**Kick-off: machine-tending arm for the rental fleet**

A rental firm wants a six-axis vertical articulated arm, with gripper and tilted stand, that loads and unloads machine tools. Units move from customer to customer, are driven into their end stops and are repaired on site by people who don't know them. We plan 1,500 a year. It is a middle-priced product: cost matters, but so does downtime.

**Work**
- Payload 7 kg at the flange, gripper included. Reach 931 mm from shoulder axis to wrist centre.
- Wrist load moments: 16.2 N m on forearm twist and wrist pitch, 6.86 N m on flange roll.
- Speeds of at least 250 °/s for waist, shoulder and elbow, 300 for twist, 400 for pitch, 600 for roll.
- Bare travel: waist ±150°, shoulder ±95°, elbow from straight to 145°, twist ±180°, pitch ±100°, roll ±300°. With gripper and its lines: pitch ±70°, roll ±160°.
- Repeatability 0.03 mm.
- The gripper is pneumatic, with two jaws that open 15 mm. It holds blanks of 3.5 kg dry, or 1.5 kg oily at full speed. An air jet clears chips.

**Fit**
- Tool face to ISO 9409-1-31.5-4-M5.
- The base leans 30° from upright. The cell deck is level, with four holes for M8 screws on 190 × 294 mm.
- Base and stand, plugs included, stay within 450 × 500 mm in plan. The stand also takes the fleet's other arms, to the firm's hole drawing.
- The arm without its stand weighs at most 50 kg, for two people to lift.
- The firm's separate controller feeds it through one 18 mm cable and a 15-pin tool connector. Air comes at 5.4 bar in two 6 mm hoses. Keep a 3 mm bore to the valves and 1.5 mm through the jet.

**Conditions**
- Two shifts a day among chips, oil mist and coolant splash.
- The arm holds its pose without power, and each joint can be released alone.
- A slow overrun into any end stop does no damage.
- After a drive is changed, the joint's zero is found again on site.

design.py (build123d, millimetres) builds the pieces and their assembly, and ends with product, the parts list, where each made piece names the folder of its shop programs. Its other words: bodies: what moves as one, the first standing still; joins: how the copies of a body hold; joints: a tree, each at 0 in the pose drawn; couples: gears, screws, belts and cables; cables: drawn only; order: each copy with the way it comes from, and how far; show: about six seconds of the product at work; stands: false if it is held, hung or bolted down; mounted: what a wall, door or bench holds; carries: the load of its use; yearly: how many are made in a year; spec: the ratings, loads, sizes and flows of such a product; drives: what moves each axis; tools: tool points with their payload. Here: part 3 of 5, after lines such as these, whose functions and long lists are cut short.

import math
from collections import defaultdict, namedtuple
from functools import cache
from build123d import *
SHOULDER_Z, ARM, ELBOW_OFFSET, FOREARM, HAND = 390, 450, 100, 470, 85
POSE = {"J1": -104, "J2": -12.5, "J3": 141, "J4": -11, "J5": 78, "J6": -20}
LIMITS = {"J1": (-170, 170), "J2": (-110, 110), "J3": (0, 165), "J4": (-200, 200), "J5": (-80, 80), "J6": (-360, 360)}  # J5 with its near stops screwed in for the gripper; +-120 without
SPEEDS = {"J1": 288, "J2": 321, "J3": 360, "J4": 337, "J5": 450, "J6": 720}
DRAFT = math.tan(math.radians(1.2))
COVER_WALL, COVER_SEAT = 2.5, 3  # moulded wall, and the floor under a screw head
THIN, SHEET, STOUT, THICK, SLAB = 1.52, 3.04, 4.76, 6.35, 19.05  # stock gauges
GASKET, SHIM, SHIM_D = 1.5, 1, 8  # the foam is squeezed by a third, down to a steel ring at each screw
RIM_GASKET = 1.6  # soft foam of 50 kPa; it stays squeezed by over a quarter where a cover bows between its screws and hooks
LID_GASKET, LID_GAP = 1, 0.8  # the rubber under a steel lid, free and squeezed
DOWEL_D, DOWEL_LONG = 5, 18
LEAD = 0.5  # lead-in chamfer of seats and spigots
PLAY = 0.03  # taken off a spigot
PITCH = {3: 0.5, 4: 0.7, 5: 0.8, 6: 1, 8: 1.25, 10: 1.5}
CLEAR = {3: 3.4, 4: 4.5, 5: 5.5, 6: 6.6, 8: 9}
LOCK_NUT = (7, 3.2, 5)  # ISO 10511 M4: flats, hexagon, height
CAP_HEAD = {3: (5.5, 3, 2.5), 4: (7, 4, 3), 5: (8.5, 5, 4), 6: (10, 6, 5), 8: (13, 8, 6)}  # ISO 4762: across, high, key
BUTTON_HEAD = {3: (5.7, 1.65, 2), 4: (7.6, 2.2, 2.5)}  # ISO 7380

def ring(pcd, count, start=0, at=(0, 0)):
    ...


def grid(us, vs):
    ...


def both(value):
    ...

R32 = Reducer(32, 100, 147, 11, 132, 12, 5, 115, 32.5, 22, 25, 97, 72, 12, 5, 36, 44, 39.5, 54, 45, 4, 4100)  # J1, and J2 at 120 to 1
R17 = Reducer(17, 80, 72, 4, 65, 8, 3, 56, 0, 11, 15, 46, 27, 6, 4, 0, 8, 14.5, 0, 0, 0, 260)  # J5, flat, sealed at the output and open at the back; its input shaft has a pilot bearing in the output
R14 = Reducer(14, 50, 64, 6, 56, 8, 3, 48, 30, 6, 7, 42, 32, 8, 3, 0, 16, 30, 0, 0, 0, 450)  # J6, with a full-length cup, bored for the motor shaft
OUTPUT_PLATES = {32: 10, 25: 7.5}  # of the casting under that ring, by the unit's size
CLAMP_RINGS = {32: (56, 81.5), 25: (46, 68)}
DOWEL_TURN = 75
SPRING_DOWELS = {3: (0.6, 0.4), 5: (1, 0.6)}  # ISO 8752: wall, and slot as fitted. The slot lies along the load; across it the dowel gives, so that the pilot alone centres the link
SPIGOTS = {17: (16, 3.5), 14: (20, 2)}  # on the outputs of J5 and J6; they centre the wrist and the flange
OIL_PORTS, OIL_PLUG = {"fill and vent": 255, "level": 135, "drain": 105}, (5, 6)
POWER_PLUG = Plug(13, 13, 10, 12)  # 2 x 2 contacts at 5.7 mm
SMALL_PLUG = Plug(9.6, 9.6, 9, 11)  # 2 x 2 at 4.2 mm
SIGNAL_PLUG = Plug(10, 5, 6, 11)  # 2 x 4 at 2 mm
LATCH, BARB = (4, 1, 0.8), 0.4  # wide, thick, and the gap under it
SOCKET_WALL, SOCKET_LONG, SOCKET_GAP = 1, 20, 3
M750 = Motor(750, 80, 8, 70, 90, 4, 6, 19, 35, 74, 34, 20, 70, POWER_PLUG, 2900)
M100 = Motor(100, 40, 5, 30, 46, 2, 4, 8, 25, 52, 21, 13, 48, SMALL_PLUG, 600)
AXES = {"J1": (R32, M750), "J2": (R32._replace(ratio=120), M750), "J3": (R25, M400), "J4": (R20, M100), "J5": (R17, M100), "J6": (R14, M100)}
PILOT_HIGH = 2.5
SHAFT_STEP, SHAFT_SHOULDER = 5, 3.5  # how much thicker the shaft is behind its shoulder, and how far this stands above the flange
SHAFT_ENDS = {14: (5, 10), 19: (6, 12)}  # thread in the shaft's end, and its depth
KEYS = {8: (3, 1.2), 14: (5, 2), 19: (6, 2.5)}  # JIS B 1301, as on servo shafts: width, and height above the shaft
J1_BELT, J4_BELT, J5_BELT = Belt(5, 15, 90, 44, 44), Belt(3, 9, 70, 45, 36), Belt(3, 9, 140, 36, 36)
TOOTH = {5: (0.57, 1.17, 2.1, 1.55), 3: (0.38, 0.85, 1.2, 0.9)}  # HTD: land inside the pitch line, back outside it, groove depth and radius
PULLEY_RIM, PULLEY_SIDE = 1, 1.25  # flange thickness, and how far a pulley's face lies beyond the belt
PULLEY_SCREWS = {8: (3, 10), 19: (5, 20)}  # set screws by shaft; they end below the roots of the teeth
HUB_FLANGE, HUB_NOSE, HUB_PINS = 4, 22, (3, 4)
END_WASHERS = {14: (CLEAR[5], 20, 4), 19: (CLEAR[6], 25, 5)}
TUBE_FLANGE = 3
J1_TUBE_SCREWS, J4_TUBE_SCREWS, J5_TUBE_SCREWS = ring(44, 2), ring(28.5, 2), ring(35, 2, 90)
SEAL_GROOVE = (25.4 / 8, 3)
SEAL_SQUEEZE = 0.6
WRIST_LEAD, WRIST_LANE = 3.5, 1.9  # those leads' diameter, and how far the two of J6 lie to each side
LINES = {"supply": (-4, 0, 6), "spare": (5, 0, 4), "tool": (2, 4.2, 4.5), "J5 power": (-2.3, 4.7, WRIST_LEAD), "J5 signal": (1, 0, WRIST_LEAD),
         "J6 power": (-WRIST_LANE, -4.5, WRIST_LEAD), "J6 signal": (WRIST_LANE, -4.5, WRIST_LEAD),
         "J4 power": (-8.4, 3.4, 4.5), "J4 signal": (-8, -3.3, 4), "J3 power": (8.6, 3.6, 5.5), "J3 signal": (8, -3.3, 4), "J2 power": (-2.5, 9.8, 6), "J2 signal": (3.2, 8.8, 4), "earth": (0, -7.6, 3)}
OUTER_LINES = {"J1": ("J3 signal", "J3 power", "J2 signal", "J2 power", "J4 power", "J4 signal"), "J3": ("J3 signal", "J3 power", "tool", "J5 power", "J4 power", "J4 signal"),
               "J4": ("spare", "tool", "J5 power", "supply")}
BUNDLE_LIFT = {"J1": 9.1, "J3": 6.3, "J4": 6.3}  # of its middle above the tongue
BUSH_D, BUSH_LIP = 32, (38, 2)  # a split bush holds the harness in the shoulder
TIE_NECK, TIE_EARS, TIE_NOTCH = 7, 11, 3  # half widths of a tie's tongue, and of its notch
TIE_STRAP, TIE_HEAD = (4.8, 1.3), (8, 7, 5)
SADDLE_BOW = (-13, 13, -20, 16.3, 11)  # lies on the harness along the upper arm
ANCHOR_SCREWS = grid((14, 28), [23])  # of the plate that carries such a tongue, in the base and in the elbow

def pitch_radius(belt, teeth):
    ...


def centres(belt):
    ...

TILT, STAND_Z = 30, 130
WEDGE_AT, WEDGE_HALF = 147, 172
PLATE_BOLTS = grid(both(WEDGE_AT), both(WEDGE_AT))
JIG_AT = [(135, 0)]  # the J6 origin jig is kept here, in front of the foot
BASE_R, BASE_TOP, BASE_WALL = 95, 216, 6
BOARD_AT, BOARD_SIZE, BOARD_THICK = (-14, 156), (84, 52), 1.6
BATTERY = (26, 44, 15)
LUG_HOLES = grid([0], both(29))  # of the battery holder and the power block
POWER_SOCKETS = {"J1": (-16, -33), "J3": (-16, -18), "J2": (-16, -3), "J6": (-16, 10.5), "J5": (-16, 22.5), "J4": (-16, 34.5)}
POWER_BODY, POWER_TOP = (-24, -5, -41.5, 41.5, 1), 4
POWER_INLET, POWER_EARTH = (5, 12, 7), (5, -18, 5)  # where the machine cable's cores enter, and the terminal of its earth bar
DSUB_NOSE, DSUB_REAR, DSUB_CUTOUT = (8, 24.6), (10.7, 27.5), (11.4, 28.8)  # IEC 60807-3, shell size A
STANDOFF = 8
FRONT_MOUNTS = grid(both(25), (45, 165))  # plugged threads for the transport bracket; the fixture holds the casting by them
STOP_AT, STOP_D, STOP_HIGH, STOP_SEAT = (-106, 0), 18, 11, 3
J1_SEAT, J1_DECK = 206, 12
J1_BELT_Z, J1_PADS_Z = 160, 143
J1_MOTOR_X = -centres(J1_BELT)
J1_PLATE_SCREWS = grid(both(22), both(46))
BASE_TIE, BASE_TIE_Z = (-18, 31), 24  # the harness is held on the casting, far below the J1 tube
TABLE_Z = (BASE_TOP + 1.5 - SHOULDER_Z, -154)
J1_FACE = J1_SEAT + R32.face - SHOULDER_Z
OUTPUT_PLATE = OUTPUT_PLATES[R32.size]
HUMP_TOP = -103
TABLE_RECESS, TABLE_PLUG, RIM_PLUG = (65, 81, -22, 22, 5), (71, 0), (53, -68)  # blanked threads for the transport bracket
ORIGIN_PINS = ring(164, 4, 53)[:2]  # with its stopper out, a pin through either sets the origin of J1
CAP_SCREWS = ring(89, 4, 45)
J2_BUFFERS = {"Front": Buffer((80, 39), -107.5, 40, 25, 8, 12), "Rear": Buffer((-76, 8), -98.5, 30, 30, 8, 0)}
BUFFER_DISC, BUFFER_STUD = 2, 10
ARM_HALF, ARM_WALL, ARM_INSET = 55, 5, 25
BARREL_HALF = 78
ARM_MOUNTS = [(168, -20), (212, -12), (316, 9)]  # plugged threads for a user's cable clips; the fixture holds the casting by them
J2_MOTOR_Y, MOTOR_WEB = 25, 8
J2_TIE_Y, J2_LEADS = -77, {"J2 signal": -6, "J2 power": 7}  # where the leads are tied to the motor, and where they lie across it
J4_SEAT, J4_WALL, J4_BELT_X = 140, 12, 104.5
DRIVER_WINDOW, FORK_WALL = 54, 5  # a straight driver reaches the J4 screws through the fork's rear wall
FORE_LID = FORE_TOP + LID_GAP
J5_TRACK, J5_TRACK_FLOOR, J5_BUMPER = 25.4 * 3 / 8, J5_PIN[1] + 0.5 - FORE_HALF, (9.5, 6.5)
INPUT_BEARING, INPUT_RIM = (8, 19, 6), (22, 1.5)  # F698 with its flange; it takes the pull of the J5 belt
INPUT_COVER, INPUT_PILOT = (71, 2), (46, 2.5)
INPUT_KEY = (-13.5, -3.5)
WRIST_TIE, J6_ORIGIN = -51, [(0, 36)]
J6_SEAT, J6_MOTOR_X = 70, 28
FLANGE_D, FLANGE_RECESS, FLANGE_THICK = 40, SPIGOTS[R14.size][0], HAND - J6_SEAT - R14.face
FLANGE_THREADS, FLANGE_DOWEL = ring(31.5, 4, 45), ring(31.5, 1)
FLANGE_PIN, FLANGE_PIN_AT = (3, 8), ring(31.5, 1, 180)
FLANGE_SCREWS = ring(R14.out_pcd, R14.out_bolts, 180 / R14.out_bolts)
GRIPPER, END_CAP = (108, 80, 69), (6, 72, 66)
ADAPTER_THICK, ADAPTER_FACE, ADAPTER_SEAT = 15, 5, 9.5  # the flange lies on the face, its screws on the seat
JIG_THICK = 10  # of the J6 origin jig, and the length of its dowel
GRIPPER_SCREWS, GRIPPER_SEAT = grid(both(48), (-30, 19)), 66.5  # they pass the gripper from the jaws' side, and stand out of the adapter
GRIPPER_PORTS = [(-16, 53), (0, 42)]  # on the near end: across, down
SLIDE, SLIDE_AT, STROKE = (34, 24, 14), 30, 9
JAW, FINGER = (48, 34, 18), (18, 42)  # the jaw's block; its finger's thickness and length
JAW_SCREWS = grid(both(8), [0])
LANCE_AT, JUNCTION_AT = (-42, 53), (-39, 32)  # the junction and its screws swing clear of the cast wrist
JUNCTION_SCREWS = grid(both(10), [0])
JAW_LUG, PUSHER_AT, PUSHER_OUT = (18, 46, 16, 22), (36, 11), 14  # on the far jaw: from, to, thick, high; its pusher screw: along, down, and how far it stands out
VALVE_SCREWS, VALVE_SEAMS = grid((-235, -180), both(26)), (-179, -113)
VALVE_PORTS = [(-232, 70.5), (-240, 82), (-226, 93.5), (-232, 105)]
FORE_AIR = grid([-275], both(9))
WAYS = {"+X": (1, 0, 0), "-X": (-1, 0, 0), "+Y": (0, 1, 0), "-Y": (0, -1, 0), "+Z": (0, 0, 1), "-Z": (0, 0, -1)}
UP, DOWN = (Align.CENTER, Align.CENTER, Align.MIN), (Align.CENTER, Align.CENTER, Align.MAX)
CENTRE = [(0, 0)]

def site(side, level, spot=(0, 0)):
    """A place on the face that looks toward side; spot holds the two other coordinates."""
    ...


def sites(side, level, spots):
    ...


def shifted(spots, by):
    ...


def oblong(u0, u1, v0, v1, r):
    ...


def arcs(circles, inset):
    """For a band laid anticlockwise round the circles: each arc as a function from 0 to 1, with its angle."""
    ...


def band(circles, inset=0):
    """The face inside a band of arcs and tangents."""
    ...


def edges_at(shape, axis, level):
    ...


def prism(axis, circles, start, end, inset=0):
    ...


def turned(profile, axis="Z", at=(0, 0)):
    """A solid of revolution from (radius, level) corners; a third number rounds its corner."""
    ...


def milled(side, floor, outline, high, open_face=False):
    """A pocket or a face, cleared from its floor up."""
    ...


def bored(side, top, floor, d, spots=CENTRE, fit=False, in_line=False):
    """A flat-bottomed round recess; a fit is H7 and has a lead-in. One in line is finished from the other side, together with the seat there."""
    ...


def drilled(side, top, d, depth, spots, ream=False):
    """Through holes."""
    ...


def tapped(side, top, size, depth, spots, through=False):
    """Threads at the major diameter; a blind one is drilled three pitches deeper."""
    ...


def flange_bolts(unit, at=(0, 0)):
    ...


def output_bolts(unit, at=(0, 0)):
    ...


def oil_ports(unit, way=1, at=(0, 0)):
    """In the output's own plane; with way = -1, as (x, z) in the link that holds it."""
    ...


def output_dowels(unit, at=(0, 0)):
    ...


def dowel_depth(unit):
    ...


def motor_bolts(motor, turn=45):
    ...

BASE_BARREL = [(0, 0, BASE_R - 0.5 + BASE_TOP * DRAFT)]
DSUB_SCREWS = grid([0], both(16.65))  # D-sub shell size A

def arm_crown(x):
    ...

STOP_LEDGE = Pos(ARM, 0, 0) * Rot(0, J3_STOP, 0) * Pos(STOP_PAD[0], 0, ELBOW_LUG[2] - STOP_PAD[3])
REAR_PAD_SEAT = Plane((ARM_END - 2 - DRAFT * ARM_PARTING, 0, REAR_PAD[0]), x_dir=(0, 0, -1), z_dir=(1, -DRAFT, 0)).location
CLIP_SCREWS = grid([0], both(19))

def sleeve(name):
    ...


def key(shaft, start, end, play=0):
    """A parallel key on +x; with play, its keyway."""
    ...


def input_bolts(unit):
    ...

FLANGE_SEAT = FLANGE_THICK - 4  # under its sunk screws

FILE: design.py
def make_tool_flange():  # ISO 9409-1-31.5-4-M5
    with BuildPart() as flange:
        sleeve("Tool flange")
        bored("+Z", FLANGE_THICK, FLANGE_SEAT, 5.8, FLANGE_SCREWS)
        drilled("+Z", FLANGE_SEAT, CLEAR[R14.out_bolt], FLANGE_SEAT, FLANGE_SCREWS)
        drilled("+Z", FLANGE_THICK, FLANGE_PIN[0], FLANGE_THICK, FLANGE_PIN_AT, ream=True)
        drilled("+Z", FLANGE_THICK, DOWEL_D, FLANGE_THICK, FLANGE_DOWEL, ream=True)
        tapped("+Z", FLANGE_THICK, 5, FLANGE_THICK, FLANGE_THREADS, through=True)
    return flange.part


# ================================================================ tool
def make_adapter_plate():
    with BuildPart() as adapter:
        Box(*GRIPPER[:2], ADAPTER_THICK, align=UP)
        bored("-Z", 0, ADAPTER_FACE, FLANGE_D, fit=True)  # ISO 9409-1-31.5-4-M5
        drilled("-Z", ADAPTER_FACE, DOWEL_D, ADAPTER_THICK - ADAPTER_FACE, FLANGE_DOWEL, ream=True)
        drilled("-Z", ADAPTER_FACE, CLEAR[5], ADAPTER_THICK - ADAPTER_FACE, FLANGE_THREADS)
        tapped("-Z", 0, 5, ADAPTER_THICK, GRIPPER_SCREWS, through=True)
        tapped("-Z", 0, 3, 7, shifted(JUNCTION_SCREWS, JUNCTION_AT))
        bored("+Z", ADAPTER_THICK, ADAPTER_SEAT, 10, FLANGE_THREADS)
    return adapter.part


def make_origin_jig():
    """Takes the adapter's place on the flange, and leads the origin pin into the wrist"""
    with BuildPart() as jig:
        add(prism("Z", [(0, 0, 25), (*J6_ORIGIN[0], 6)], 0, JIG_THICK))
        bored("-Z", 0, ADAPTER_FACE, FLANGE_D, fit=True)
        drilled("-Z", ADAPTER_FACE, DOWEL_D, JIG_THICK - ADAPTER_FACE, FLANGE_DOWEL, ream=True)
        drilled("-Z", ADAPTER_FACE, CLEAR[5], JIG_THICK - ADAPTER_FACE, FLANGE_THREADS + CENTRE)
        drilled("-Z", 0, DOWEL_D, JIG_THICK, J6_ORIGIN, ream=True)
    return jig.part


JAW_HEEL, JAW_TOE, JAW_HALF = -SLIDE[0] / 2, JAW[0] - SLIDE[0] / 2, JAW[1] / 2
NEAR_JAW, FAR_JAW = (JAW_HEEL, JAW_TOE, -JAW_HALF, JAW_HALF), (JAW_HEEL, JAW_LUG[1], -JAW_HALF - JAW_LUG[2], JAW_HALF)


def jaw_block(x0, x1, y0, y1):
    high, (thick, reach) = JAW[2], FINGER
    with Locations(((x0 + x1) / 2, (y0 + y1) / 2)):
        Box(x1 - x0, y1 - y0, reach, align=UP)
    milled("+Z", high, (x0 - 12, JAW_TOE - thick, y0 - 12, y1 + 12, 7), reach - high)
    bored("+Z", high, high - 8, 10, JAW_SCREWS)
    drilled("+Z", high - 8, CLEAR[5], high - 8, JAW_SCREWS)


def make_near_jaw():
    with BuildPart() as jaw:
        jaw_block(*NEAR_JAW)
    return jaw.part


def make_far_jaw():
    (start, end, thick, high), front, reach = JAW_LUG, FAR_JAW[2], FINGER[1]
    with BuildPart() as jaw:
        jaw_block(*FAR_JAW)
        milled("+Z", high, (JAW_TOE, end + 12, front - 12, JAW_HALF + 12, 7), reach)
        milled("+Z", high, (0, end, front - 12, -JAW_HALF, 7), reach)
        milled("+Z", -0.5, (JAW_TOE, end + 12, -JAW_HALF, JAW_HALF + 12, 7), reach)
        milled("+Z", -0.5, (JAW_HEEL - 12, start, front - 12, -JAW_HALF, 7), reach)
        tapped("-Y", front, 6, thick - 3, [PUSHER_AT])
    return jaw.part


def make_lance_bracket():
    with BuildPart() as bracket:
        with BuildSketch():
            add(band([*[(x, y, 7) for x, y in shifted(JUNCTION_SCREWS, JUNCTION_AT)], (*LANCE_AT, 10)]))
            with Locations(*shifted(JUNCTION_SCREWS, JUNCTION_AT)):
                Circle(CLEAR[3] / 2, mode=Mode.SUBTRACT)
            with Locations(LANCE_AT):
                Circle(6.2, mode=Mode.SUBTRACT)
        extrude(amount=STOUT)
    return bracket.part


# ================================================================ bought: reducers, motors and belts
RUNNING = 0.3  # between the parts of a bought unit


def reducer_inside(unit):
    """The teeth's radius, the inner faces of output and back cover, and the crossed rollers' track."""
    disc = unit.face - 1.5 * unit.out_bolt - (6 if unit.bore else 1)
    middle, half, r = (disc + unit.top) / 2, min(3, (unit.top - disc) / 2 - 0.5), unit.out / 2
    cover = (6 if unit.bore else 2) - unit.depth if unit.depth else INPUT_PILOT[1]
    return 1.27 * unit.size, disc, cover, [(r, middle + half), (r + half, middle), (r, middle - half)]

def make_reducer_housing(unit):
    """Circular spline, outer race and back cover."""
    teeth, disc, cover, track = reducer_inside(unit)
    body, race, seal = unit.body / 2, unit.out / 2 + RUNNING, unit.shaft / 2 + RUNNING
    head = [(body, unit.flange), (body, unit.top - LEAD), (body - LEAD, unit.top)] if unit.top > unit.flange else []
    if unit.depth:
        back = [(teeth + RUNNING, cover), (seal, cover), (seal, -unit.depth), (body - LEAD, -unit.depth), (body, LEAD - unit.depth), (body, 0)]
    else:
        back = [(teeth + RUNNING, cover + RUNNING), (INPUT_PILOT[0] / 2, cover + RUNNING), (INPUT_PILOT[0] / 2, 0)]
    with BuildPart() as housing:
        add(turned([*back, (unit.od / 2, 0), (unit.od / 2, unit.flange), *head, (race, unit.top), *[(r + RUNNING, z) for r, z in track], (race, disc - RUNNING), (teeth + RUNNING, disc - RUNNING)]))
        with Locations(*sites("+Z", unit.flange, flange_bolts(unit))):
            Cylinder(CLEAR[unit.bolt] / 2, unit.flange, align=DOWN, mode=Mode.SUBTRACT)
        if not head:  # the screws' heads lie in notches of the rim
            add([prism("Z", [(x, y, 3), (1.2 * x, 1.2 * y, 1.5)], unit.flange - 3, unit.flange) for x, y in flange_bolts(unit)], mode=Mode.SUBTRACT)
    return housing.part


def make_reducer_output(unit, oiled=False):
    """Inner race with the flexible cup."""
    teeth, disc, cover, track = reducer_inside(unit)
    r, hole = unit.out / 2 - PLAY / 2, unit.shaft / 2 + RUNNING if unit.bore else 0
    with BuildPart() as output:
        add(turned([(hole, unit.face), (r - LEAD, unit.face), (r, unit.face - LEAD), *[(u - PLAY / 2, z) for u, z in track], (r, disc), (teeth, disc), (teeth, cover + RUNNING), (teeth - 0.8, cover + RUNNING), (teeth - 0.8, disc), (hole, disc)]))
        with Locations(*sites("+Z", unit.face, output_bolts(unit))):
            Hole(unit.out_bolt / 2, 1.5 * unit.out_bolt)
        if unit.size in CLAMP_RINGS:
            with Locations(*sites("+Z", unit.face, output_dowels(unit))):
                Hole(DOWEL_D / 2, dowel_depth(unit))
        if unit is R17:
            with Locations((0, 0, disc)):
                Hole(unit.shaft / 2 + 0.05, unit.face - disc - 1.5)
        if oiled:
            with Locations(*sites("+Z", unit.face, oil_ports(unit))):
                CounterBoreHole(OIL_PLUG[0] / 2 - 0.5, OIL_PLUG[0] / 2, OIL_PLUG[1], unit.face - disc)
        if unit.size in SPIGOTS:
            spigot, top = (SPIGOTS[unit.size][0] - PLAY / 2) / 2, unit.face + SPIGOTS[unit.size][1]
            add(turned([(0, unit.face), (spigot, unit.face), (spigot, top - 0.3), (spigot - 0.3, top), (0, top)]))
        if unit is R14:
            with Locations(*sites("+Z", unit.face, FLANGE_PIN_AT)):
                Hole(FLANGE_PIN[0] / 2, FLANGE_PIN[1] / 2)
    return output.part


def make_wave_generator(unit):
    teeth, disc, cover, _ = reducer_inside(unit)
    with BuildPart() as generator:
        with Locations((0, 0, -unit.end)):
            Cylinder(unit.shaft / 2, unit.end + (unit.face if unit.bore else disc if unit.depth else unit.face - 1.5) - 0.5, align=UP)
        with Locations((0, 0, cover + RUNNING)):
            Cylinder(teeth - 0.8 - RUNNING, min(0.3 * teeth, disc - cover - 2 * RUNNING), align=UP)
        if unit.bore:
            with Locations((0, 0, -unit.end)):
                Cylinder(unit.in_d / 2, unit.end - unit.depth - RUNNING, align=UP)
                with Locations(*input_bolts(unit)):
                    Cylinder(unit.in_bolt / 2, 1.6 * unit.in_bolt, align=UP, mode=Mode.SUBTRACT)
            Hole(unit.bore / 2)
        elif unit is R17:  # dished for the input bearing, with a shoulder for its inner ring
            r, dish, shoulder = unit.shaft / 2, INPUT_RIM[0] / 2 + 1, INPUT_BEARING[2] - INPUT_COVER[1]
            add(turned([(r, 0), (dish, 0), (dish, shoulder + 0.5), (r + 1.3, shoulder + 0.5), (r + 1.3, shoulder), (r, shoulder)]), mode=Mode.SUBTRACT)
            add(make_input_key(), mode=Mode.SUBTRACT)
        else:
            Hole(M100.shaft / 2)
            add(key(M100.shaft, -unit.end, disc, 0.02), mode=Mode.SUBTRACT)
    return generator.part


def make_input_key():
    (wide, high), (start, end) = KEYS[R17.shaft], INPUT_KEY
    with BuildPart() as feather:
        with Locations((R17.shaft / 2 + high - wide / 2, 0, start)):
            Box(wide, wide, end - start, align=UP)
    return feather.part


def make_input_outer_ring():
    bore, outside, wide = INPUT_BEARING
    with BuildPart() as race:
        add(make_ring(bore + 3.1, outside, wide))
        with Locations((0, 0, wide - INPUT_RIM[1])):
            add(make_ring(outside - 2, *INPUT_RIM, 0.1))
    return race.part


def motor_section(motor):
    with BuildSketch() as section:
        Rectangle(motor.frame, motor.frame)
        Circle(0.6 * motor.frame, mode=Mode.INTERSECT)
        with PolarLocations(motor.pcd / 2, 4, 45):  # room for the screws and their key
            Circle(CAP_HEAD[motor.bolt][0] / 2 + 0.6, mode=Mode.SUBTRACT)
    return section.sketch


def plug_body(plug):
    """The socket's mouth lies on z = 0, and the latch on +x."""
    wide, thick, gap = LATCH
    back = plug.high / 2 + gap + thick
    latch = [(0, plug.grip), (0, -plug.nose), (back, -plug.nose), (back + BARB, 1.5 - plug.nose), (back, 1.5 - plug.nose), (back, plug.grip)]
    with BuildPart() as body:
        with Locations((0, 0, -plug.nose)):
            Box(plug.high, plug.wide, plug.nose + plug.grip, align=UP)
        with BuildSketch(Plane.XZ):
            Polygon(*latch, align=None)
        extrude(amount=wide / 2, both=True)
    return body.part


def make_motor_stator(motor):
    with BuildPart() as stator:
        with BuildSketch():
            Rectangle(motor.frame, motor.frame)
            Circle(motor.pcd / 2 + motor.bolt, mode=Mode.INTERSECT)
            with Locations(*motor_bolts(motor)):
                Circle(CLEAR[motor.bolt] / 2, mode=Mode.SUBTRACT)
        extrude(amount=-motor.flange)
        extrude(motor_section(motor), amount=-motor.stator)
        Cylinder((motor.pilot - PLAY / 2) / 2, PILOT_HIGH, align=UP)
        chamfer(stator.faces().sort_by(Axis.Z)[-1].edges(), LEAD)
        with Locations((0, 0, -motor.flange - 4)):
            Cylinder(0.26 * motor.frame + RUNNING, motor.stator, align=DOWN, mode=Mode.SUBTRACT)
        Hole((motor.shaft + SHAFT_STEP) / 2 + 0.05)
        for plug, mouth in motor_sockets(motor).values():
            room = plug_body(plug)
            with Locations(mouth * Pos(-plug.high / 2 - SOCKET_WALL, 0)):
                Box(plug.high + sum(LATCH[1:]) + BARB + 2 * SOCKET_WALL, plug.wide + 2 * SOCKET_WALL, SOCKET_LONG, align=(Align.MIN, Align.CENTER, Align.MAX))
            add(mouth * room, mode=Mode.SUBTRACT)
    return stator.part


def motor_sockets(motor):
    """Both look toward the encoder's end."""
    return {kind: (plug, site("-Z", -motor.socket, ((motor.frame + plug.high) / 2 + SOCKET_WALL, side * ((SOCKET_GAP + plug.wide) / 2 + SOCKET_WALL))))
            for kind, plug, side in (("power", motor.plug, 1), ("signal", SIGNAL_PLUG, -1))}


def make_motor_rotor(motor):
    r, magnets, disc, back = motor.shaft / 2 - 0.005, 0.26 * motor.frame, 0.34 * motor.frame, -motor.stator
    journal, front, tail = r + SHAFT_STEP / 2, -motor.flange - 4 - RUNNING, back - motor.brake - 4
    with BuildPart() as rotor:
        add(turned([(0, motor.reach), (r - LEAD, motor.reach), (r, motor.reach - LEAD), (r, SHAFT_SHOULDER), (journal, SHAFT_SHOULDER), (journal, front), (magnets, front), (magnets, back + 6), (r, back + 6),
                    (r, back - RUNNING), (disc, back - RUNNING), (disc, back - 3), (r, back - 3), (r, tail + 1), (magnets, tail + 1), (magnets, tail), (0, tail)]))  # magnets, brake disc, code disc
        add(key(motor.shaft, 0.45 * motor.reach, motor.reach - 1.5))
        if motor.shaft in SHAFT_ENDS:
            d, deep = SHAFT_ENDS[motor.shaft]
            with Locations((0, 0, motor.reach)):
                Hole(d / 2, deep)
    return rotor.part


def make_motor_brake(motor):
    with BuildPart() as brake:
        extrude(Pos(0, 0, -motor.stator) * motor_section(motor), amount=-motor.brake)
        with Locations((0, 0, -motor.stator)):
            Hole(0.34 * motor.frame + 0.5, 3 + RUNNING)
            Hole(motor.shaft / 2 + 0.05, motor.brake)
    return brake.part


def make_motor_encoder(motor):
    with BuildPart() as encoder:
        with Locations((0, 0, -motor.stator - motor.brake)):
            Cylinder(0.45 * motor.frame, motor.encoder, align=DOWN)
            Cylinder(0.45 * motor.frame - 2, motor.encoder - 5, align=DOWN, mode=Mode.SUBTRACT)
        fillet(encoder.faces().sort_by(Axis.Z)[0].edges(), 3)
    return encoder.part


def make_plug(plug):
    with BuildPart() as housing:
        add(plug_body(plug))
        with Locations((plug.high / 2, 0, plug.grip - 2)):  # frees the latch, which is pressed to let go
            Box(LATCH[2], plug.wide, plug.nose + plug.grip, align=(Align.MIN, Align.CENTER, Align.MAX), mode=Mode.SUBTRACT)
    return housing.part


def pulley_tip(belt, teeth):
    return pitch_radius(belt, teeth) - TOOTH[belt.pitch][0]


def make_pulley(belt, teeth, shaft=0, unit=None, seat=0):
    """A flanged pulley, keyed for a shaft or recessed and drilled for a reducer's input end."""
    tip, (_, _, depth, groove), half = pulley_tip(belt, teeth), TOOTH[belt.pitch], belt.width / 2 + PULLEY_SIDE
    with BuildPart() as pulley:
        with BuildSketch():
            Circle(tip)
            with PolarLocations(tip - depth + groove, teeth):
                Circle(groove, mode=Mode.SUBTRACT)
        extrude(amount=half - PULLEY_RIM, both=True)
        with Locations(*[(0, 0, z) for z in both(half - PULLEY_RIM / 2)]):
            Cylinder(tip + 0.55 * belt.pitch, PULLEY_RIM)
        if unit:
            Hole(unit.bore / 2)
            with Locations((0, 0, seat)):
                Cylinder((unit.in_d + PLAY) / 2, half, align=UP, mode=Mode.SUBTRACT)
            with Locations(*input_bolts(unit)):
                Hole(CLEAR[unit.in_bolt] / 2)
        else:
            Hole(shaft / 2)
            add(key(shaft, -half, half, 0.02), mode=Mode.SUBTRACT)
            with Locations(site("-X", 0)):
                Cylinder(PULLEY_SCREWS[shaft][0] / 2, tip + 1, align=UP, mode=Mode.SUBTRACT)
    return pulley.part


def make_belt(belt):
    """The driven pulley turns about z, the motor's lies on +x. The teeth in mesh are left off"""
    land, back, depth, groove = TOOTH[belt.pitch]
    wheels = [(0, 0, pitch_radius(belt, belt.driven)), (centres(belt), 0, pitch_radius(belt, belt.driver))]
    (first, _), (second, _) = arcs(wheels, land + depth - groove - 0.1)
    with BuildPart() as loop:
        with BuildSketch():
            add(band(wheels, -back))
            add(band(wheels, land), mode=Mode.SUBTRACT)
            for start, end in ((first(1), second(0)), (second(1), first(0))):
                count = round((end - start).length / belt.pitch)
                with Locations(*[start + (end - start) * (k / count) for k in range(3, count - 2)]):
                    Circle(groove - 0.05)
        extrude(amount=belt.width / 2, both=True)
    return loop.part


def make_dust_seal(r, gap):
    """Drawn free: its foot is wider than the groove below z = 0, and its lip reaches into the face that it wipes."""
    half, depth, lip = SEAL_GROOVE[0] / 2 + 0.2, SEAL_GROOVE[1], gap + SEAL_SQUEEZE
    with BuildPart() as seal:
        add(turned([(r - half, -depth), (r + half, -depth), (r + half, -1), (r - 0.5, -1), (r + 1.4, lip), (r + 0.7, lip), (r - half, -0.8)]))
    return seal.part


def make_ring(bore, outside, high, edge=0.3):
    with BuildPart() as piece:
        Cylinder(outside / 2, high, align=UP)
        Hole(bore / 2)
        chamfer(piece.edges().filter_by(GeomType.CIRCLE), edge)
    return piece.part


# ================================================================ bought: screws, fittings and the gripper
def make_screw(standard, d, length):
    across_head, high, socket = {"ISO4762": CAP_HEAD, "ISO7380": BUTTON_HEAD, "ISO4026": {d: (d, 0, d / 2)}}[standard][d]
    r, tip = across_head / 2, 0.7 * PITCH[d]
    with BuildPart() as screw:
        with BuildSketch(Plane.XZ):
            with BuildLine():
                Polyline((0, high), (0, -length), (d / 2 - tip, -length), (d / 2, tip - length), (d / 2, 0))
                if standard == "ISO4762":
                    Polyline((d / 2, 0), (r, 0), (r, 0.9 * high), (r - 0.1 * high, high), (0, high))
                elif standard == "ISO7380":
                    Polyline((d / 2, 0), (r, 0), (r, 0.15 * high))
                    RadiusArc((r, 0.15 * high), (0.62 * socket, high), -1.2 * r)
                    Line((0.62 * socket, high), (0, high))
                else:
                    Line((d / 2, 0), (0, 0))
            make_face()
        revolve()
        with BuildSketch(Plane.XY.offset(high)):
            RegularPolygon(socket / 2, 6, major_radius=False)
        extrude(amount=-0.55 * (high or d), mode=Mode.SUBTRACT)
    return screw.part


TERMINAL_THICK, TERMINAL_MOUTH = 0.8, (18.3, 0, 2)
STOP_RING = 15  # the steel ring in the buffer, on which its screw is drawn tight


def hexagon(flats, start, end):
    return Solid.extrude(Face(Wire.make_polygon([(x, y, start) for x, y in ring(flats / math.cos(math.pi / 6), 6)])), (0, 0, end - start))


def make_nut(thread, flats, high):
    with BuildPart() as nut:
        add(hexagon(flats, 0, high))
        Hole(thread / 2)
    return nut.part


def make_lock_nut():
    flats, body, high = LOCK_NUT
    with BuildPart() as nut:
        add(hexagon(flats, 0, body))
        add(turned([(0, 0), (3.3, 0), (3.3, high, 0.5), (0, high)]))
        Hole(2)
    return nut.part


def make_ring_terminal():
    with BuildPart() as terminal:
        add(prism("Z", [(0, 0, 4.25), (8, 0, 1.8)], 0, TERMINAL_THICK))
        Hole(2.15)
        add(prism("X", [(0, TERMINAL_MOUTH[2], 2.45)], 7.8, TERMINAL_MOUTH[0]))
    return terminal.part


def make_stop_buffer():
    with BuildPart() as buffer:
        Cylinder(STOP_D / 2, STOP_HIGH, align=UP)
        fillet(buffer.faces().sort_by(Axis.Z)[-1].edges(), 1)
        Hole(6.6)
        Cylinder(STOP_RING / 2, STOP_SEAT, align=UP, mode=Mode.SUBTRACT)
    return buffer.part


def make_buffer_stud(buffer):
    with BuildPart() as stud:
        Cylinder(buffer.d / 2, BUFFER_DISC, align=UP)
        Cylinder(buffer.stud / 2, BUFFER_STUD, align=DOWN)
        chamfer(stud.edges().sort_by(Axis.Z)[0], LEAD)
    return stud.part


def make_buffer_pad(buffer):
    with BuildPart() as pad:
        with Locations((0, 0, BUFFER_DISC)):
            Cylinder(buffer.d / 2, buffer.high - BUFFER_DISC, align=UP)
        fillet(pad.edges().sort_by(Axis.Z)[-1], 2)
    return pad.part


def make_stop_pad(sizes):
    with BuildPart() as pad:
        Box(*sizes[1:], align=(Align.MIN, Align.CENTER, Align.MIN))
    return pad.part


def make_j5_bumper():
    with BuildPart() as bumper:
        Cylinder(J5_BUMPER[0] / 2, J5_BUMPER[1], align=UP)
        chamfer(bumper.edges().filter_by(GeomType.CIRCLE), 0.3)
    return bumper.part


def make_window_plug():
    """Drawn free: the window squeezes it"""
    r = DRIVER_WINDOW / 2
    with BuildPart() as plug:
        add(turned([(0, -0.5), (r - 3, -0.5), (r - 3, -FORK_WALL - 3), (r - 0.5, -FORK_WALL - 3), (r + 1, -FORK_WALL - 1), (r + 1, 0), (r + 2.5, 0), (r + 2.5, 1.2, 0.5), (0, 1.2)]))
    return plug.part


def make_dowel(d, length):
    with BuildPart() as dowel:
        Cylinder(d / 2, length, align=UP)
        chamfer(dowel.edges().filter_by(GeomType.CIRCLE), d / 10)
    return dowel.part


def make_spring_dowel(d, length):
    wall, slot = SPRING_DOWELS[d]
    with BuildPart() as dowel:
        add(make_dowel(d, length))
        Hole(d / 2 - wall)
        Box(slot, d, length, align=(Align.CENTER, Align.MIN, Align.MIN), mode=Mode.SUBTRACT)
    return dowel.part


GLAND_CORES = {"power": (-3.8, 0, 10), "supply": (3.5, -5, 5), "data": (5.5, 1, 5), "earth": (2, 6.5, 3)}  # place and diameter


def make_cable_gland():
    with BuildPart() as gland:
        add(turned([(0, -10), (20, -10), (20, 0), (21, 0), (21, 20), (18, 24), (0, 24)]))
        add([hexagon(46, 0, 5), hexagon(44, 9, 18)])
        Hole(14)
    return gland.part


def make_gland_insert():
    """Grips the cable's sheath, and seals round its four bundles of cores."""
    with BuildPart() as insert:
        add(turned([(0, -8), (14, -8), (14, 27, 2), (9, 27), (9, 0), (0, 0)]))
        for x, y, d in GLAND_CORES.values():
            with Locations((x, y)):
                Hole(d / 2)
    return insert.part


COUPLING_HALF = 14


def make_air_coupling():
    with BuildPart() as coupling:
        Cylinder(6, 2 * COUPLING_HALF)
        add(hexagon(14, 0, 6))
        Hole(3)
    return coupling.part


def make_dsub_socket():
    with BuildPart() as socket:
        with BuildSketch():
            RectangleRounded(12.6, 39.2, 1)
            with Locations(*DSUB_SCREWS):
                Circle(1.6, mode=Mode.SUBTRACT)
        extrude(amount=1)
        for shell, end in ((DSUB_NOSE, 7), (DSUB_REAR, -6)):
            with BuildSketch():
                RectangleRounded(*shell, 2)
            extrude(amount=end)
    return socket.part


def make_dsub_plug():
    with BuildPart() as plug:
        with BuildSketch(Plane.YZ):
            Polygon((-20, 0), (20, 0), (20, 4), (13.5, 4), (13.5, 26), (8, 42), (-8, 42), (-13.5, 26), (-13.5, 4), (-20, 4), align=None)
        extrude(amount=7.5, both=True)
        with BuildSketch():
            RectangleRounded(*DSUB_NOSE, 2)
        extrude(amount=6, mode=Mode.SUBTRACT)
        with Locations(*DSUB_SCREWS):
            Hole(1.6)
    return plug.part


def make_standoff():
    with BuildPart() as standoff:
        Cylinder(2.14, SHEET + STANDOFF, align=UP)
        with Locations((0, 0, SHEET + STANDOFF)):
            Hole(1.5, 6)
    return standoff.part


def make_battery_pack():
    with BuildPart() as pack:
        Box(*BATTERY, align=UP)
        fillet(pack.edges().filter_by(Axis.X), 6)
    return pack.part


def lugs():
    Box(10, 2 * LUG_HOLES[1][1] + 8, BOARD_THICK, align=UP)
    with Locations(*LUG_HOLES):
        Hole(CLEAR[3] / 2)


def make_battery_holder():
    wide, long, high = BATTERY
    side, top = wide / 2, BOARD_THICK + high
    with BuildPart() as holder:
        Box(wide + 2.4, long + 3, BOARD_THICK, align=UP)
        with Locations(*grid([0], both(long / 2 + 0.75))):
            Box(wide, 1.5, 11, align=UP)
        with PolarLocations(0, 2):  # clips
            add(Solid.extrude(Face(Wire.make_polygon([(side + u, -6, z) for u, z in ((0, 0), (1.2, 0), (1.2, top + 2.5), (0.3, top + 2.5), (-0.8, top), (0, top))])), (0, 12, 0)))
        lugs()
    return holder.part


def make_power_block():
    """With the six leads' plugs in it; its earth bar joins their fourth poles"""
    with BuildPart() as block:
        add(prism("Z", oblong(*POWER_BODY), 1 - STANDOFF, POWER_TOP))
        for axis, spot in POWER_SOCKETS.items():
            plug = AXES[axis][1].plug
            with Locations((*spot, POWER_TOP)):
                Box(plug.high, plug.wide, plug.grip, align=UP)
        for x, y, z in (POWER_INLET, POWER_EARTH):
            with Locations((0, y)):
                Box(2 * x, 2 * z, 2 * z, align=UP)
        lugs()
    return block.part


def make_harness_bush(plate):
    """Drawn free: its seat squeezes it onto the lines"""
    r, lip, thick = BUSH_D / 2 + 0.5, BUSH_LIP[0] / 2, BUSH_LIP[1]
    with BuildPart() as bush:
        add(turned([(0, -thick), (lip, -thick), (lip, 0), (r, 0), (r, plate), (lip, plate), (lip, plate + thick), (0, plate + thick)]))
        for u, v, d in LINES.values():
            with Locations((u, v)):
                Hole(d / 2)
    return bush.part


def tie_round(held):
    """A cable tie drawn tight round that outline, which lies across x; its head is on top."""
    wide, thick = TIE_STRAP
    with BuildPart() as tie:
        with BuildSketch(Plane.YZ):
            add(held)
            offset(amount=thick)
        extrude(amount=wide / 2, both=True)
        with Locations((0, 0, held.bounding_box().max.Y + 0.3)):
            Box(*TIE_HEAD, align=UP)
        extrude(Plane.YZ * held, amount=wide, both=True, mode=Mode.SUBTRACT)
    return tie.part


def make_harness_tie(joint):
    lines = [(u, v + BUNDLE_LIFT[joint], d / 2) for u, v, d in map(LINES.get, OUTER_LINES[joint])]
    return tie_round(band([(-TIE_NECK, -SHEET, 0.02), (TIE_NECK, -SHEET, 0.02), *lines]))


def make_motor_tie():
    """Holds the two J2 leads to the brake, ahead of their plugs"""
    flat, corner = M750.frame / 2, 0.6 * M750.frame
    edge = math.sqrt(corner**2 - flat**2)
    leads = [(at, -flat - LINES[name][2] / 2, LINES[name][2] / 2) for name, at in J2_LEADS.items()]
    with BuildSketch() as held:
        Rectangle(M750.frame, M750.frame)
        Circle(corner, mode=Mode.INTERSECT)
        add(band([(-edge + 2, 1 - flat, 1.1), *leads, (edge - 2, 1 - flat, 1.1)]))
    return tie_round(held.sketch)


def make_wrist_tie():
    """Holds the two J6 leads to the encoder, ahead of their plugs"""
    r, lead = 0.45 * M100.frame, WRIST_LEAD / 2
    return tie_round(band([(0, 0, r), *[(u, -r - lead, lead) for u in both(WRIST_LANE)]]))


def make_stopper():
    with BuildPart() as stopper:
        add(turned([(0, -9), (DOWEL_D / 2 - 0.3, -9), (DOWEL_D / 2 + 0.3, -7), (DOWEL_D / 2 + 0.3, 0), (4, 0), (4, 1, 0.5), (0, 1)]))
    return stopper.part


def make_harness_saddle():
    with BuildPart() as saddle:
        with BuildSketch(Plane.YZ):
            add(band(oblong(*SADDLE_BOW)))
            Rectangle(46, 2)
            add(band(oblong(*SADDLE_BOW), 1), mode=Mode.SUBTRACT)
            Rectangle(60, 30, align=(Align.CENTER, Align.MAX), mode=Mode.SUBTRACT)
        extrude(amount=4, both=True)
        with Locations(*CLIP_SCREWS):
            Hole(CLEAR[3] / 2)
    return saddle.part


def make_grommet():
    """Drawn as the tool lead stretches its bore; the tapered lip snaps through the plate"""
    bore = LINES["tool"][2] / 2
    with BuildPart() as grommet:
        add(turned([(bore, -1.5), (4.3, -1.5), (5.5, 0), (4.5, 0), (4.5, SHEET), (6.5, SHEET), (6.5, SHEET + 1.5), (bore, SHEET + 1.5)]))
    return grommet.part


ELBOW_FITTING = (11, 14)  # height of its tube's axis, reach of its socket
FITTING_HIGH = 14


def make_air_elbow():
    high, reach = ELBOW_FITTING
    with BuildPart() as elbow:
        add(turned([(0, -3.5), (2.5, -3.5), (2.5, 0), (3.8, 0), (3.8, high), (0, high)]))
        add(hexagon(8, 0, 4))
        add(turned([(0, -5), (4, -5), (5, -3), (5, reach), (0, reach)], "X", (0, high)))
        add(prism("X", [(0, high, 3)], -1, reach), mode=Mode.SUBTRACT)
        add(prism("Z", [(0, 0, 1.2)], -4, high), mode=Mode.SUBTRACT)
    return elbow.part


STEM_DEEP, STEM_GRIP, SUPPLY_HIGH = 11, 0.03, 6  # a stem in a push-in socket: how deep, and how far the grab ring bites; the supply elbow's axis


def make_supply_elbow():
    with BuildPart() as elbow:
        add(turned([(0, -STEM_DEEP), (3 + STEM_GRIP, -STEM_DEEP), (3 + STEM_GRIP, 0), (4.5, 0), (4.5, SUPPLY_HIGH), (0, SUPPLY_HIGH)]))
        add(turned([(0, -5), (5.2, -5, 2), (5.2, ELBOW_FITTING[1]), (0, ELBOW_FITTING[1])], "X", (0, SUPPLY_HIGH)))
        add(prism("X", [(0, SUPPLY_HIGH, 3)], -2.5, ELBOW_FITTING[1]), mode=Mode.SUBTRACT)
        add(prism("Z", [(0, 0, 2)], -STEM_DEEP, SUPPLY_HIGH), mode=Mode.SUBTRACT)
    return elbow.part


STEM_SOCKET = (5, 16)  # floor and mouth of the reducing stem's socket


def make_reducing_stem():
    """Plugs into the inner end of a 6 mm coupling, and takes the spare line's tube"""
    floor, mouth = STEM_SOCKET
    r = 3 + STEM_GRIP
    with BuildPart() as stem:
        add(turned([(0, -STEM_DEEP), (r - LEAD, -STEM_DEEP), (r, LEAD - STEM_DEEP), (r, 0), (4.5, 0), (4.5, mouth), (0, mouth)]))
        with Locations((0, 0, mouth)):
            CounterBoreHole(1.5, LINES["spare"][2] / 2, mouth - floor)
    return stem.part


def make_blanking_plug(socket, high):
    r = socket / 2 + STEM_GRIP
    with BuildPart() as plug:
        add(turned([(0, -STEM_DEEP), (r, -STEM_DEEP), (r, 0.4 * high), (r + 1, 0.4 * high), (r + 1, high, 0.5), (0, high)]))
    return plug.part


def make_air_fitting():
    with BuildPart() as fitting:
        add(turned([(0, -3.5), (2.5, -3.5), (2.5, 0), (4.4, 0), (4.4, FITTING_HIGH), (0, FITTING_HIGH)]))
        add(hexagon(9, 0, 5))
        Hole(1.2)
        with Locations((0, 0, FITTING_HIGH)):
            Hole(3, 11)
    return fitting.part


def make_collet():
    with BuildPart() as collet:
        add(turned([(2.1, -4), (3, -4), (3, 0), (5.2, 0), (5.2, 3), (2.1, 3)]))
    return collet.part


LANCE_ENDS = (-13, 24)  # of its body, from the underside of the bracket; the inlet passes under the forearm with J5 at 90
LANCE_THREAD, NOZZLE_LONG = 12, 84


def make_lance_body():
    with BuildPart() as body:
        add(turned([(0, LANCE_ENDS[0]), (6, LANCE_ENDS[0]), (6, LANCE_THREAD), (4.8, LANCE_THREAD), (4.8, LANCE_ENDS[1]), (0, LANCE_ENDS[1])]))
        add([hexagon(17, -7, 0), hexagon(10, LANCE_THREAD, LANCE_THREAD + 5)])
        Hole(3)
    return body.part


def make_lance_nozzle():
    with BuildPart() as nozzle:
        add(turned([(1, 8), (3, 8), (3, 0), (4.5, 0), (4, -25), (2.3, -NOZZLE_LONG), (1, -NOZZLE_LONG)]))
    return nozzle.part


JUNCTION_HIGH = 16


def make_junction_block():
    with BuildPart() as block:
        Box(28, 16, JUNCTION_HIGH, align=UP)
        fillet(block.edges().filter_by(Axis.Z), 3)
        with Locations(*JUNCTION_SCREWS):
            Hole(CLEAR[3] / 2)
    return block.part


VALVE_FOOT, VALVE_LUG, VALVE_REAR, VALVE_SIDE = FORE_LID + SHEET, 3.5, -247, -14
VALVE_OUTLETS = sites("-Y", VALVE_SIDE, VALVE_PORTS)
VALVE_INLET = site("-X", VALVE_REAR, (FORE_AIR[0][1], FORE_LID + COUPLING_HALF + SUPPLY_HIGH))
VALVE_PILOTS = [site("-X", VALVE_REAR, (-5, 89)) * Rot(0, 0, -90), site("-Y", VALVE_SIDE, (-243, 104)) * Rot(0, 0, 180)]  # pilot air, and its exhaust
PILOT_TAP = site("+Z", 111, (-226, 0))


def make_valve_block():
    with BuildPart() as block:
        add(prism("Z", oblong(-241, -174, -30, 30, 3), VALVE_FOOT, VALVE_FOOT + VALVE_LUG))
        add(prism("Y", oblong(VALVE_REAR, -190, VALVE_FOOT + 2, 111, 2), VALVE_SIDE, 21))
        solenoids = prism("Y", oblong(-195, -108, VALVE_FOOT + 2.5, 115, 3), -21, 21)
        add(solenoids.chamfer(1.5, None, edges_at(solenoids, "Y", -21) + edges_at(solenoids, "Y", 21)))
        for x in VALVE_SEAMS:
            add(prism("X", oblong(-22, 22, VALVE_FOOT + 5, 116, 1), x, x + 0.6) - prism("X", oblong(-20.5, 20.5, VALVE_FOOT, 114.5, 3), x, x + 0.6), mode=Mode.SUBTRACT)
        add(prism("Z", oblong(-148, -115, -12, 12, 1), 114, 116))  # window of the pilot lamps
        with Locations(*VALVE_SCREWS):
            Hole(CLEAR[3] / 2)
        with Locations(*VALVE_OUTLETS, *VALVE_PILOTS):
            Cylinder(2.5, 5, align=DOWN, mode=Mode.SUBTRACT)
        with Locations(VALVE_INLET):  # push-in supply
            Cylinder(3, 8, align=DOWN, mode=Mode.SUBTRACT)
        with Locations(PILOT_TAP):
            Cylinder(2, 8, align=DOWN, mode=Mode.SUBTRACT)
    return block.part


GRIPPER_INLETS = sites("-X", -GRIPPER[0] / 2 - END_CAP[0], GRIPPER_PORTS)
SLIDE_FACE = GRIPPER[2] + 3


def slide_bar(start, end, play=0):
    _, wide, high = SLIDE
    stem, head, foot, neck = wide / 2 + play, wide / 2 + 4 + play, SLIDE_FACE - high - play, SLIDE_FACE - high + 6 + play
    corners = [(-head, foot), (head, foot), (head, neck), (stem, neck), (stem, SLIDE_FACE), (-stem, SLIDE_FACE), (-stem, neck), (-head, neck)]
    return Solid.extrude(Face(Wire.make_polygon([(start, y, z) for y, z in corners])), (end - start, 0, 0))


def make_gripper_body():
    with BuildPart() as body:
        Box(*GRIPPER, align=UP)
        chamfer(body.edges().filter_by(Axis.Z), 3)
        with Locations((0, 0, GRIPPER[2] / 2)):
            Box(GRIPPER[0] + 2 * END_CAP[0], *END_CAP[1:])
        fillet([edge for end in both(GRIPPER[0] / 2 + END_CAP[0]) for edge in edges_at(body.part, "X", end)], 3)
        with PolarLocations(0, 2):
            add(slide_bar(SLIDE_AT - SLIDE[0] / 2 - STROKE, SLIDE_AT + SLIDE[0] / 2, 0.05), mode=Mode.SUBTRACT)
        with Locations(*sites("+Z", GRIPPER[2], GRIPPER_SCREWS)):
            CounterBoreHole(CLEAR[5] / 2, 4.5, GRIPPER[2] - GRIPPER_SEAT)
        with Locations(*GRIPPER_INLETS):
            Cylinder(2.5, 10, align=DOWN, mode=Mode.SUBTRACT)
    return body.part


def make_gripper_slide():
    with BuildPart() as slide:
        add(slide_bar(*both(SLIDE[0] / 2)))
        with Locations(*sites("+Z", SLIDE_FACE, JAW_SCREWS)):
            Hole(2.5, 8)
    return slide.part


BASE = Pos(0, 0, STAND_Z) * Rot(0, -TILT, 0) * Rot(0, 0, 90)
SHOULDER = BASE * Rot(0, 0, POSE["J1"]) * Pos(0, 0, SHOULDER_Z)
UPPER = SHOULDER * Rot(0, POSE["J2"] - 90, 0)
ELBOW = UPPER * Pos(ARM, 0, 0) * Rot(0, POSE["J3"], 0)
FORE = ELBOW * Pos(FOREARM, 0, ELBOW_OFFSET) * Rot(POSE["J4"], 0, 0)
WRIST = FORE * Rot(0, POSE["J5"], 0)
TOOL = WRIST * Rot(POSE["J6"], 0, 0) * site("+X", HAND)


# ================================================================ where each copy goes, in the order of assembly
PLACES, BODIES, ORDER = defaultdict(list), defaultdict(list), []
JOINS, JOINTS, COUPLES, DRIVES, SCREWS = [], [], [], [], {}
# N m at the joint, rated and peak: the lesser of the reducer's limits for average and repeated torque, and the motor's torque x ratio x 0.7.
# The motors give 2.4, 1.3 and 0.32 N m, 3.5 times that at peak, and 6700 rpm.
# Reducer inputs at full speed, and their limits, in rpm: J1 4800 of 4800, J2 6420 of 7000, J3 6000 of 7500, J4 4500 of 6500, J5 6000 of 7300, J6 6000 of 8500.
# J2 and J3 run in oil for that: grease would allow them only 4800 and 5600. It is checked and changed under the joint caps.
TORQUES = {"J1": (168, 433), "J2": (201, 459), "J3": (91, 204), "J4": (22, 78), "J5": (17.9, 29), "J6": (6.9, 18)}
IN_OIL = ("J2", "J3")
TURNS = {**POSE, "J2": POSE["J2"] - 90, "J6": POSE["J6"] + 180}  # of each reducer's output against its housing


def point(frame, *at):
    return list((frame * Pos(*at)).position)


def heading(frame, way):
    return list(((frame * Pos(*way)).position - frame.position).normalized())


def copy_of(piece, body, place):
    PLACES[piece].append(place)
    BODIES[body].append(f"{piece}-{len(PLACES[piece])}")
    return BODIES[body][-1]


def put(copies, frame, side, travel):
    ORDER.append({"put": copies, "from": heading(frame, WAYS[side]), "travel": travel})
    return copies[0]


def fit(piece, body, *places, side="+Z", travel=40):
    """Copies that come from one side of their own frame."""
    return put([copy_of(piece, body, place) for place in places], places[0], side, travel)


def screws(kind, d, length, body, frame, side, level, spots, sunk=0):
    name = f"{kind} screw M{d}x{length}"
    SCREWS[name] = ({"Cap": "ISO4762", "Button": "ISO7380", "Set": "ISO4026"}[kind], d, length)
    return fit(name, body, *[frame * at for at in sites(side, level, spots)], travel=length + 2 + sunk)


def aside(name, since, frame, side, travel):
    """The steps from since on are done on the bench, and their result goes in as one."""
    ORDER[since:] = [{"group": name, "steps": ORDER[since:]}]
    put(["@" + name], frame, side, travel)


def then_out(frame, *moves):
    """The last step's way goes on round a corner."""
    step = ORDER[-1]
    step["path"] = [list(Vector(step.pop("from")) * step.pop("travel")), *[list((frame * Pos(*move)).position - frame.position) for move in moves]]


def hinge(name, on, moves, frame, way="+Z"):
    JOINTS.append({"name": name, "type": "hinge", "on": on, "moves": moves, "at": list(frame.position), "axis": heading(frame, WAYS[way])})
    if name in LIMITS:
        JOINTS[-1]["range"] = [limit - POSE[name] for limit in LIMITS[name]]


def reducer(axis, housing, output, at, ratio_sign=-1, side="+Z", key_turn=0):
    output_at = at * Rot(0, 0, -ratio_sign * TURNS[axis])
    parts = [copy_of(f"{axis} reducer housing", housing, at), copy_of(f"{axis} reducer output", output, output_at), copy_of(f"{axis} wave generator", f"{axis} input", at * Rot(0, 0, key_turn))]
    put(parts, at, side, 60)
    unit = AXES[axis][0]
    if axis in IN_OIL:
        fit("Oil plug", output, *[output_at * port for port in sites("+Z", unit.face, oil_ports(unit))], travel=OIL_PLUG[1] + 2)
    hinge(f"{axis} input", housing, f"{axis} input", at)
    COUPLES.append({"follows": f"{axis} input", "drive": axis, "ratio": ratio_sign * unit.ratio, "between": [parts[2], parts[1]], "unit": True})


def motor(axis, link, rotor, at, travel=140):
    parts = [copy_of(f"{axis} motor {part}", rotor if part == "rotor" else link, at) for part in ("stator", "rotor", "brake", "encoder")]
    put(parts, at, "-Z", travel)
    DRIVES.append({"joint": axis, "by": parts[:2], "rated": TORQUES[axis][0], "peak": TORQUES[axis][1], "speed": SPEEDS[axis], "brake": True})
    SOCKETS[axis] = {kind: (link, plug, at * mouth) for kind, (plug, mouth) in motor_sockets(AXES[axis][1]).items()}


def plug_in(axis):
    for link, plug, mouth in SOCKETS[axis].values():
        JOINS.append([fit(PLUG_NAMES[plug], link, mouth, travel=plug.nose + 2), f"{axis} motor stator-1", "snap"])


def keyed_pulley(piece, body, at, shaft, side="+Z"):
    name, (d, length) = fit(piece, body, at, side=side), PULLEY_SCREWS[shaft]
    screws("Set", d, length, body, at, "-X", -shaft / 2 - length, CENTRE, sunk=10)
    return name


def belt_on(axis, link, at, motor_at, driver, driven):
    name = copy_of(f"{axis} belt", link, at)
    ORDER.append({"put": [name], "in_place": "wound"})  # the endless belt is looped over both pulleys before the motor is drawn back and screwed tight
    hinge(f"{axis} rotor", link, f"{axis} rotor", motor_at)
    COUPLES.append({"follows": f"{axis} rotor", "drive": f"{axis} input", "between": [driver, driven], "belt": name})

def coaxial_drive(axis, link, other, frame, seat, motor_y, plug_turn, lengths):
    """The reducer's housing and the motor ride in the link; the output is held by the link before it."""
    unit, servo = AXES[axis]
    at, motor_at = frame * site("+Y", seat), frame * site("+Y", motor_y) * Rot(0, 0, plug_turn)
    reducer(axis, link, other, at, ratio_sign=1, key_turn=plug_turn)
    screws("Cap", unit.bolt, lengths[0], link, at, "+Z", unit.flange, flange_bolts(unit))
    hub_at = at * Pos(0, 0, -unit.end - HUB_FLANGE) * Rot(0, 0, plug_turn)
    fit(f"{axis} hub", f"{axis} input", hub_at, side="-Z", travel=130)
    screws("Cap", unit.in_bolt, 8, f"{axis} input", hub_at, "-Z", 0, input_bolts(unit))
    motor(axis, link, f"{axis} input", motor_at)
    screws("Cap", servo.bolt, lengths[1], link, motor_at, "-Z", -servo.flange, motor_bolts(servo))
    nose = hub_at * Pos(0, 0, HUB_FLANGE + HUB_NOSE)
    fit(f"{axis} end washer", f"{axis} input", nose, travel=50)
    screws("Cap", SHAFT_ENDS[servo.shaft][0], 16, f"{axis} input", nose, "+Z", END_WASHERS[servo.shaft][2], CENTRE, sunk=40)
    plug_in(axis)


def clamped(piece, body, at, axis, length):
    """The dowels go in through the seated link, and the clamp ring shuts them in."""
    unit = AXES[axis][0]
    for place, turn in zip(sites("+Z", -OUTPUT_PLATES[unit.size] - dowel_depth(unit), output_dowels(unit)), both(DOWEL_TURN)):
        JOINS.append([fit("Dowel", body, at * place * Rot(0, 0, turn)), f"{axis} reducer output-1", "press"])
    fit(piece, body, at)
    screws("Cap", unit.out_bolt, length, body, at, "+Z", SHEET, output_bolts(unit))


def seal(axis, body, at, seat):
    JOINS.append([fit(f"{axis} dust seal", body, at), seat, "press"])


def gasket(piece, body, at, spots, carrier, turned_over=False):
    name = fit(piece, body, at * site("-Z", RIM_GASKET), side="-Z") if turned_over else fit(piece, body, at)
    JOINS.append([name, carrier, "glue"])
    fit("Shim ring", body, *[at * spot for spot in sites("+Z", 0, spots)])


def bolted_motor(link, at):
    screws("Cap", 4, 14, link, at, "-Z", -M100.flange, motor_bolts(M100))
    fit("Lock nut", link, *[at * spot for spot in sites("+Z", SHEET, motor_bolts(M100))], travel=30)


def tied(piece, body, at, carrier):
    name = copy_of(piece, body, at)
    ORDER.append({"put": [name], "in_place": "tied"})
    JOINS.append([name, carrier, "tie"])


def pushed_in(piece, body, at, socket):
    JOINS.append([fit(piece, body, at, travel=STEM_DEEP + 2), socket, "press"])  # the socket's grab ring holds it until the collar is pressed


def cover(piece, body, at, spots, seat=COVER_SEAT, d=4, length=10):
    fit(piece, body, at, travel=60)
    screws("Button", d, length, body, at, "+Z", seat, spots)


def sealed_cover(piece, foam, body, at, spots, carrier, length=10, turned_over=False):
    gasket(foam, body, at, spots, carrier, turned_over)
    cover(piece, body, at * Pos(0, 0, SHIM), spots, length=length)


def hooked(frame, *moves, **turn):
    """The cover that was just screwed on is hooked in first; these are its moves on the way out."""
    ORDER[-2] = {"put": ORDER[-2]["put"], **({"turn": turn} if turn else {}), "path": [list((frame * Pos(*move)).position - frame.position) for move in moves]}


def lid(piece, rubber, body, at, spots, d=4):
    fit(rubber, body, at)
    cover(piece, body, at * Pos(0, 0, LID_GAP), spots, THIN, d, 8)


def air_fitting(piece, collet, body, at):
    mouth = at * (Pos(0, 0, FITTING_HIGH) if "fitting" in piece else site("+X", ELBOW_FITTING[1], (0, ELBOW_FITTING[0])))
    put([copy_of(piece, body, at), copy_of(collet, body, mouth)], at, "+Z", 6)
    return mouth


SOCKETS, PLUG_NAMES = {}, {POWER_PLUG: "Motor plug", SMALL_PLUG: "Small motor plug", SIGNAL_PLUG: "Signal plug"}
hinge("J1", "base", "shoulder", BASE * Pos(0, 0, J1_SEAT))
hinge("J2", "shoulder", "upper arm", SHOULDER, "+Y")
hinge("J3", "upper arm", "elbow", ELBOW, "+Y")
hinge("J4", "elbow", "forearm", ELBOW * Pos(J4_SEAT, 0, ELBOW_OFFSET), "+X")
hinge("J5", "forearm", "wrist", FORE, "+Y")
hinge("J6", "wrist", "hand", WRIST * Pos(J6_SEAT, 0, 0), "+X")

# stand
fit("Wedge", "base", *[site("-Y", y + SLAB / 2) for y in both(WEDGE_AT)], side="+Y")
fit("Mounting plate", "base", BASE * Pos(0, 0, -SLAB))
screws("Cap", 8, 20, "base", BASE, "+Z", -9, PLATE_BOLTS)
JIG = BASE * site("+Z", 0, JIG_AT[0])
fit("Origin jig", "base", JIG)
JOINS.append([fit("Jig dowel", "base", JIG * site("+Z", 0, FLANGE_DOWEL[0])), "Origin jig-1", "press"])
screws("Cap", 5, 20, "base", BASE, "+Z", JIG_THICK, JIG_AT)

# base with the J1 drive; the arm is built and wired on an open assembly frame, with the base's floor and rear free
robot_steps = len(ORDER)
fit("Base", "base", BASE)
J1_UNIT, J1_PLATE = BASE * Pos(0, 0, J1_SEAT), BASE * Pos(J1_MOTOR_X, 0, J1_PADS_Z - THICK)
reducer("J1", "base", "shoulder", J1_UNIT)
screws("Cap", 5, 20, "base", J1_UNIT, "+Z", R32.flange, flange_bolts(R32))
J1_WHEEL = BASE * Pos(0, 0, J1_BELT_Z)
driven = fit("J1 reducer pulley", "J1 input", J1_WHEEL, side="-Z", travel=180)
screws("Cap", 4, 20, "J1 input", J1_WHEEL, "-Z", -J1_BELT.width / 2 - PULLEY_SIDE, input_bolts(R32))
since = len(ORDER)
fit("J1 motor plate", "base", J1_PLATE)
motor("J1", "base", "J1 rotor", J1_PLATE)
screws("Cap", 6, 16, "base", J1_PLATE, "-Z", -M750.flange, motor_bolts(M750))
driver = keyed_pulley("J1 motor pulley", "J1 rotor", J1_WHEEL * Pos(J1_MOTOR_X, 0, 0), M750.shaft)
aside("J1 motor", since, BASE, "-Z", 190)
screws("Cap", 5, 16, "base", J1_PLATE, "-Z", 0, J1_PLATE_SCREWS)
belt_on("J1", "base", J1_WHEEL * Rot(0, 0, 180), J1_PLATE, driver, driven)
plug_in("J1")
J1_ANCHOR = BASE * site("-Z", BASE_TIE_Z, BASE_TIE) * Rot(0, 0, 180)
cover("Harness anchor", "base", J1_ANCHOR, ANCHOR_SCREWS, SHEET)
for y, z in FRONT_MOUNTS:
    screws("Set", 4, 5, "base", BASE, "+X", math.sqrt((BASE_BARREL[0][2] - DRAFT * z) ** 2 - y**2) - 0.5, [(y, z)])

# shoulder
seal("J1", "base", BASE * Pos(0, 0, BASE_TOP), "Base-1")
fit("Shoulder", "shoulder", SHOULDER)
clamped("Shoulder clamp ring", "shoulder", SHOULDER * site("+Z", J1_FACE + OUTPUT_PLATE), "J1", 20)
J1_GUIDE = SHOULDER * site("-Z", J1_FACE + OUTPUT_PLATE + TUBE_FLANGE)
fit("J1 guide tube", "shoulder", J1_GUIDE, side="-Z", travel=150)
screws("Cap", 3, 8, "shoulder", J1_GUIDE, "-Z", 0, J1_TUBE_SCREWS)
# the harness goes in through the open well: one end down the tube, where it is laid in its loop and tied from below, the other out through the tunnel
tied("Base tie", "base", J1_ANCHOR * site("-Z", 0) * Rot(0, 0, 180), "Harness anchor-1")
lid("Joint cap", "Joint cap gasket", "shoulder", SHOULDER * Pos(0, 0, HUMP_TOP), CAP_SCREWS, 3)
screws("Button", 4, 6, "shoulder", SHOULDER, "+Z", TABLE_Z[1] + 0.5, [TABLE_PLUG])
screws("Set", 4, 5, "shoulder", SHOULDER, "+Z", TABLE_Z[1] + 2, [RIM_PLUG])
fit("Stopper", "shoulder", *[SHOULDER * at for at in sites("+Z", TABLE_Z[1] + 2.5, ORIGIN_PINS)], travel=12)
JOINS += [[f"Stopper-{k + 1}", "Shoulder-1", "press"] for k in range(len(ORIGIN_PINS))]
put([copy_of(part, "base", BASE * site("+Z", BASE_TOP, STOP_AT)) for part in ("Stop ring", "Stop buffer")], BASE, "+Z", 40)
screws("Cap", 8, 16, "base", BASE, "+Z", BASE_TOP + STOP_SEAT, [STOP_AT], sunk=10)
for end, buffer in J2_BUFFERS.items():
    seat = SHOULDER * Rot(0, buffer.lean, 0) * site("+Z", buffer.seat, buffer.at)
    put([copy_of(f"{end} buffer {part}", "shoulder", seat) for part in ("stud", "pad")], seat, "+Z", 40)

# upper arm with the J2 drive
since = len(ORDER)
fit("Upper arm", "upper arm", UPPER)
coaxial_drive("J2", "upper arm", "shoulder", UPPER, BARREL_HALF, J2_MOTOR_Y, -90, (20, 16))
for x, z in ARM_MOUNTS:
    screws("Set", 4, 5, "upper arm", UPPER, "+Y", ARM_HALF + arm_crown(x) - 0.3, [(x, z)])
seal("J2", "upper arm", UPPER * site("+Y", BARREL_HALF), "Upper arm-1")
JOINS.append([fit("Stop pad", "upper arm", UPPER * STOP_LEDGE, travel=20), "Upper arm-1", "glue"])
JOINS.append([fit("Rear stop pad", "upper arm", UPPER * REAR_PAD_SEAT, travel=20), "Upper arm-1", "glue"])
aside("upper arm", since, UPPER, "-Y", 220)
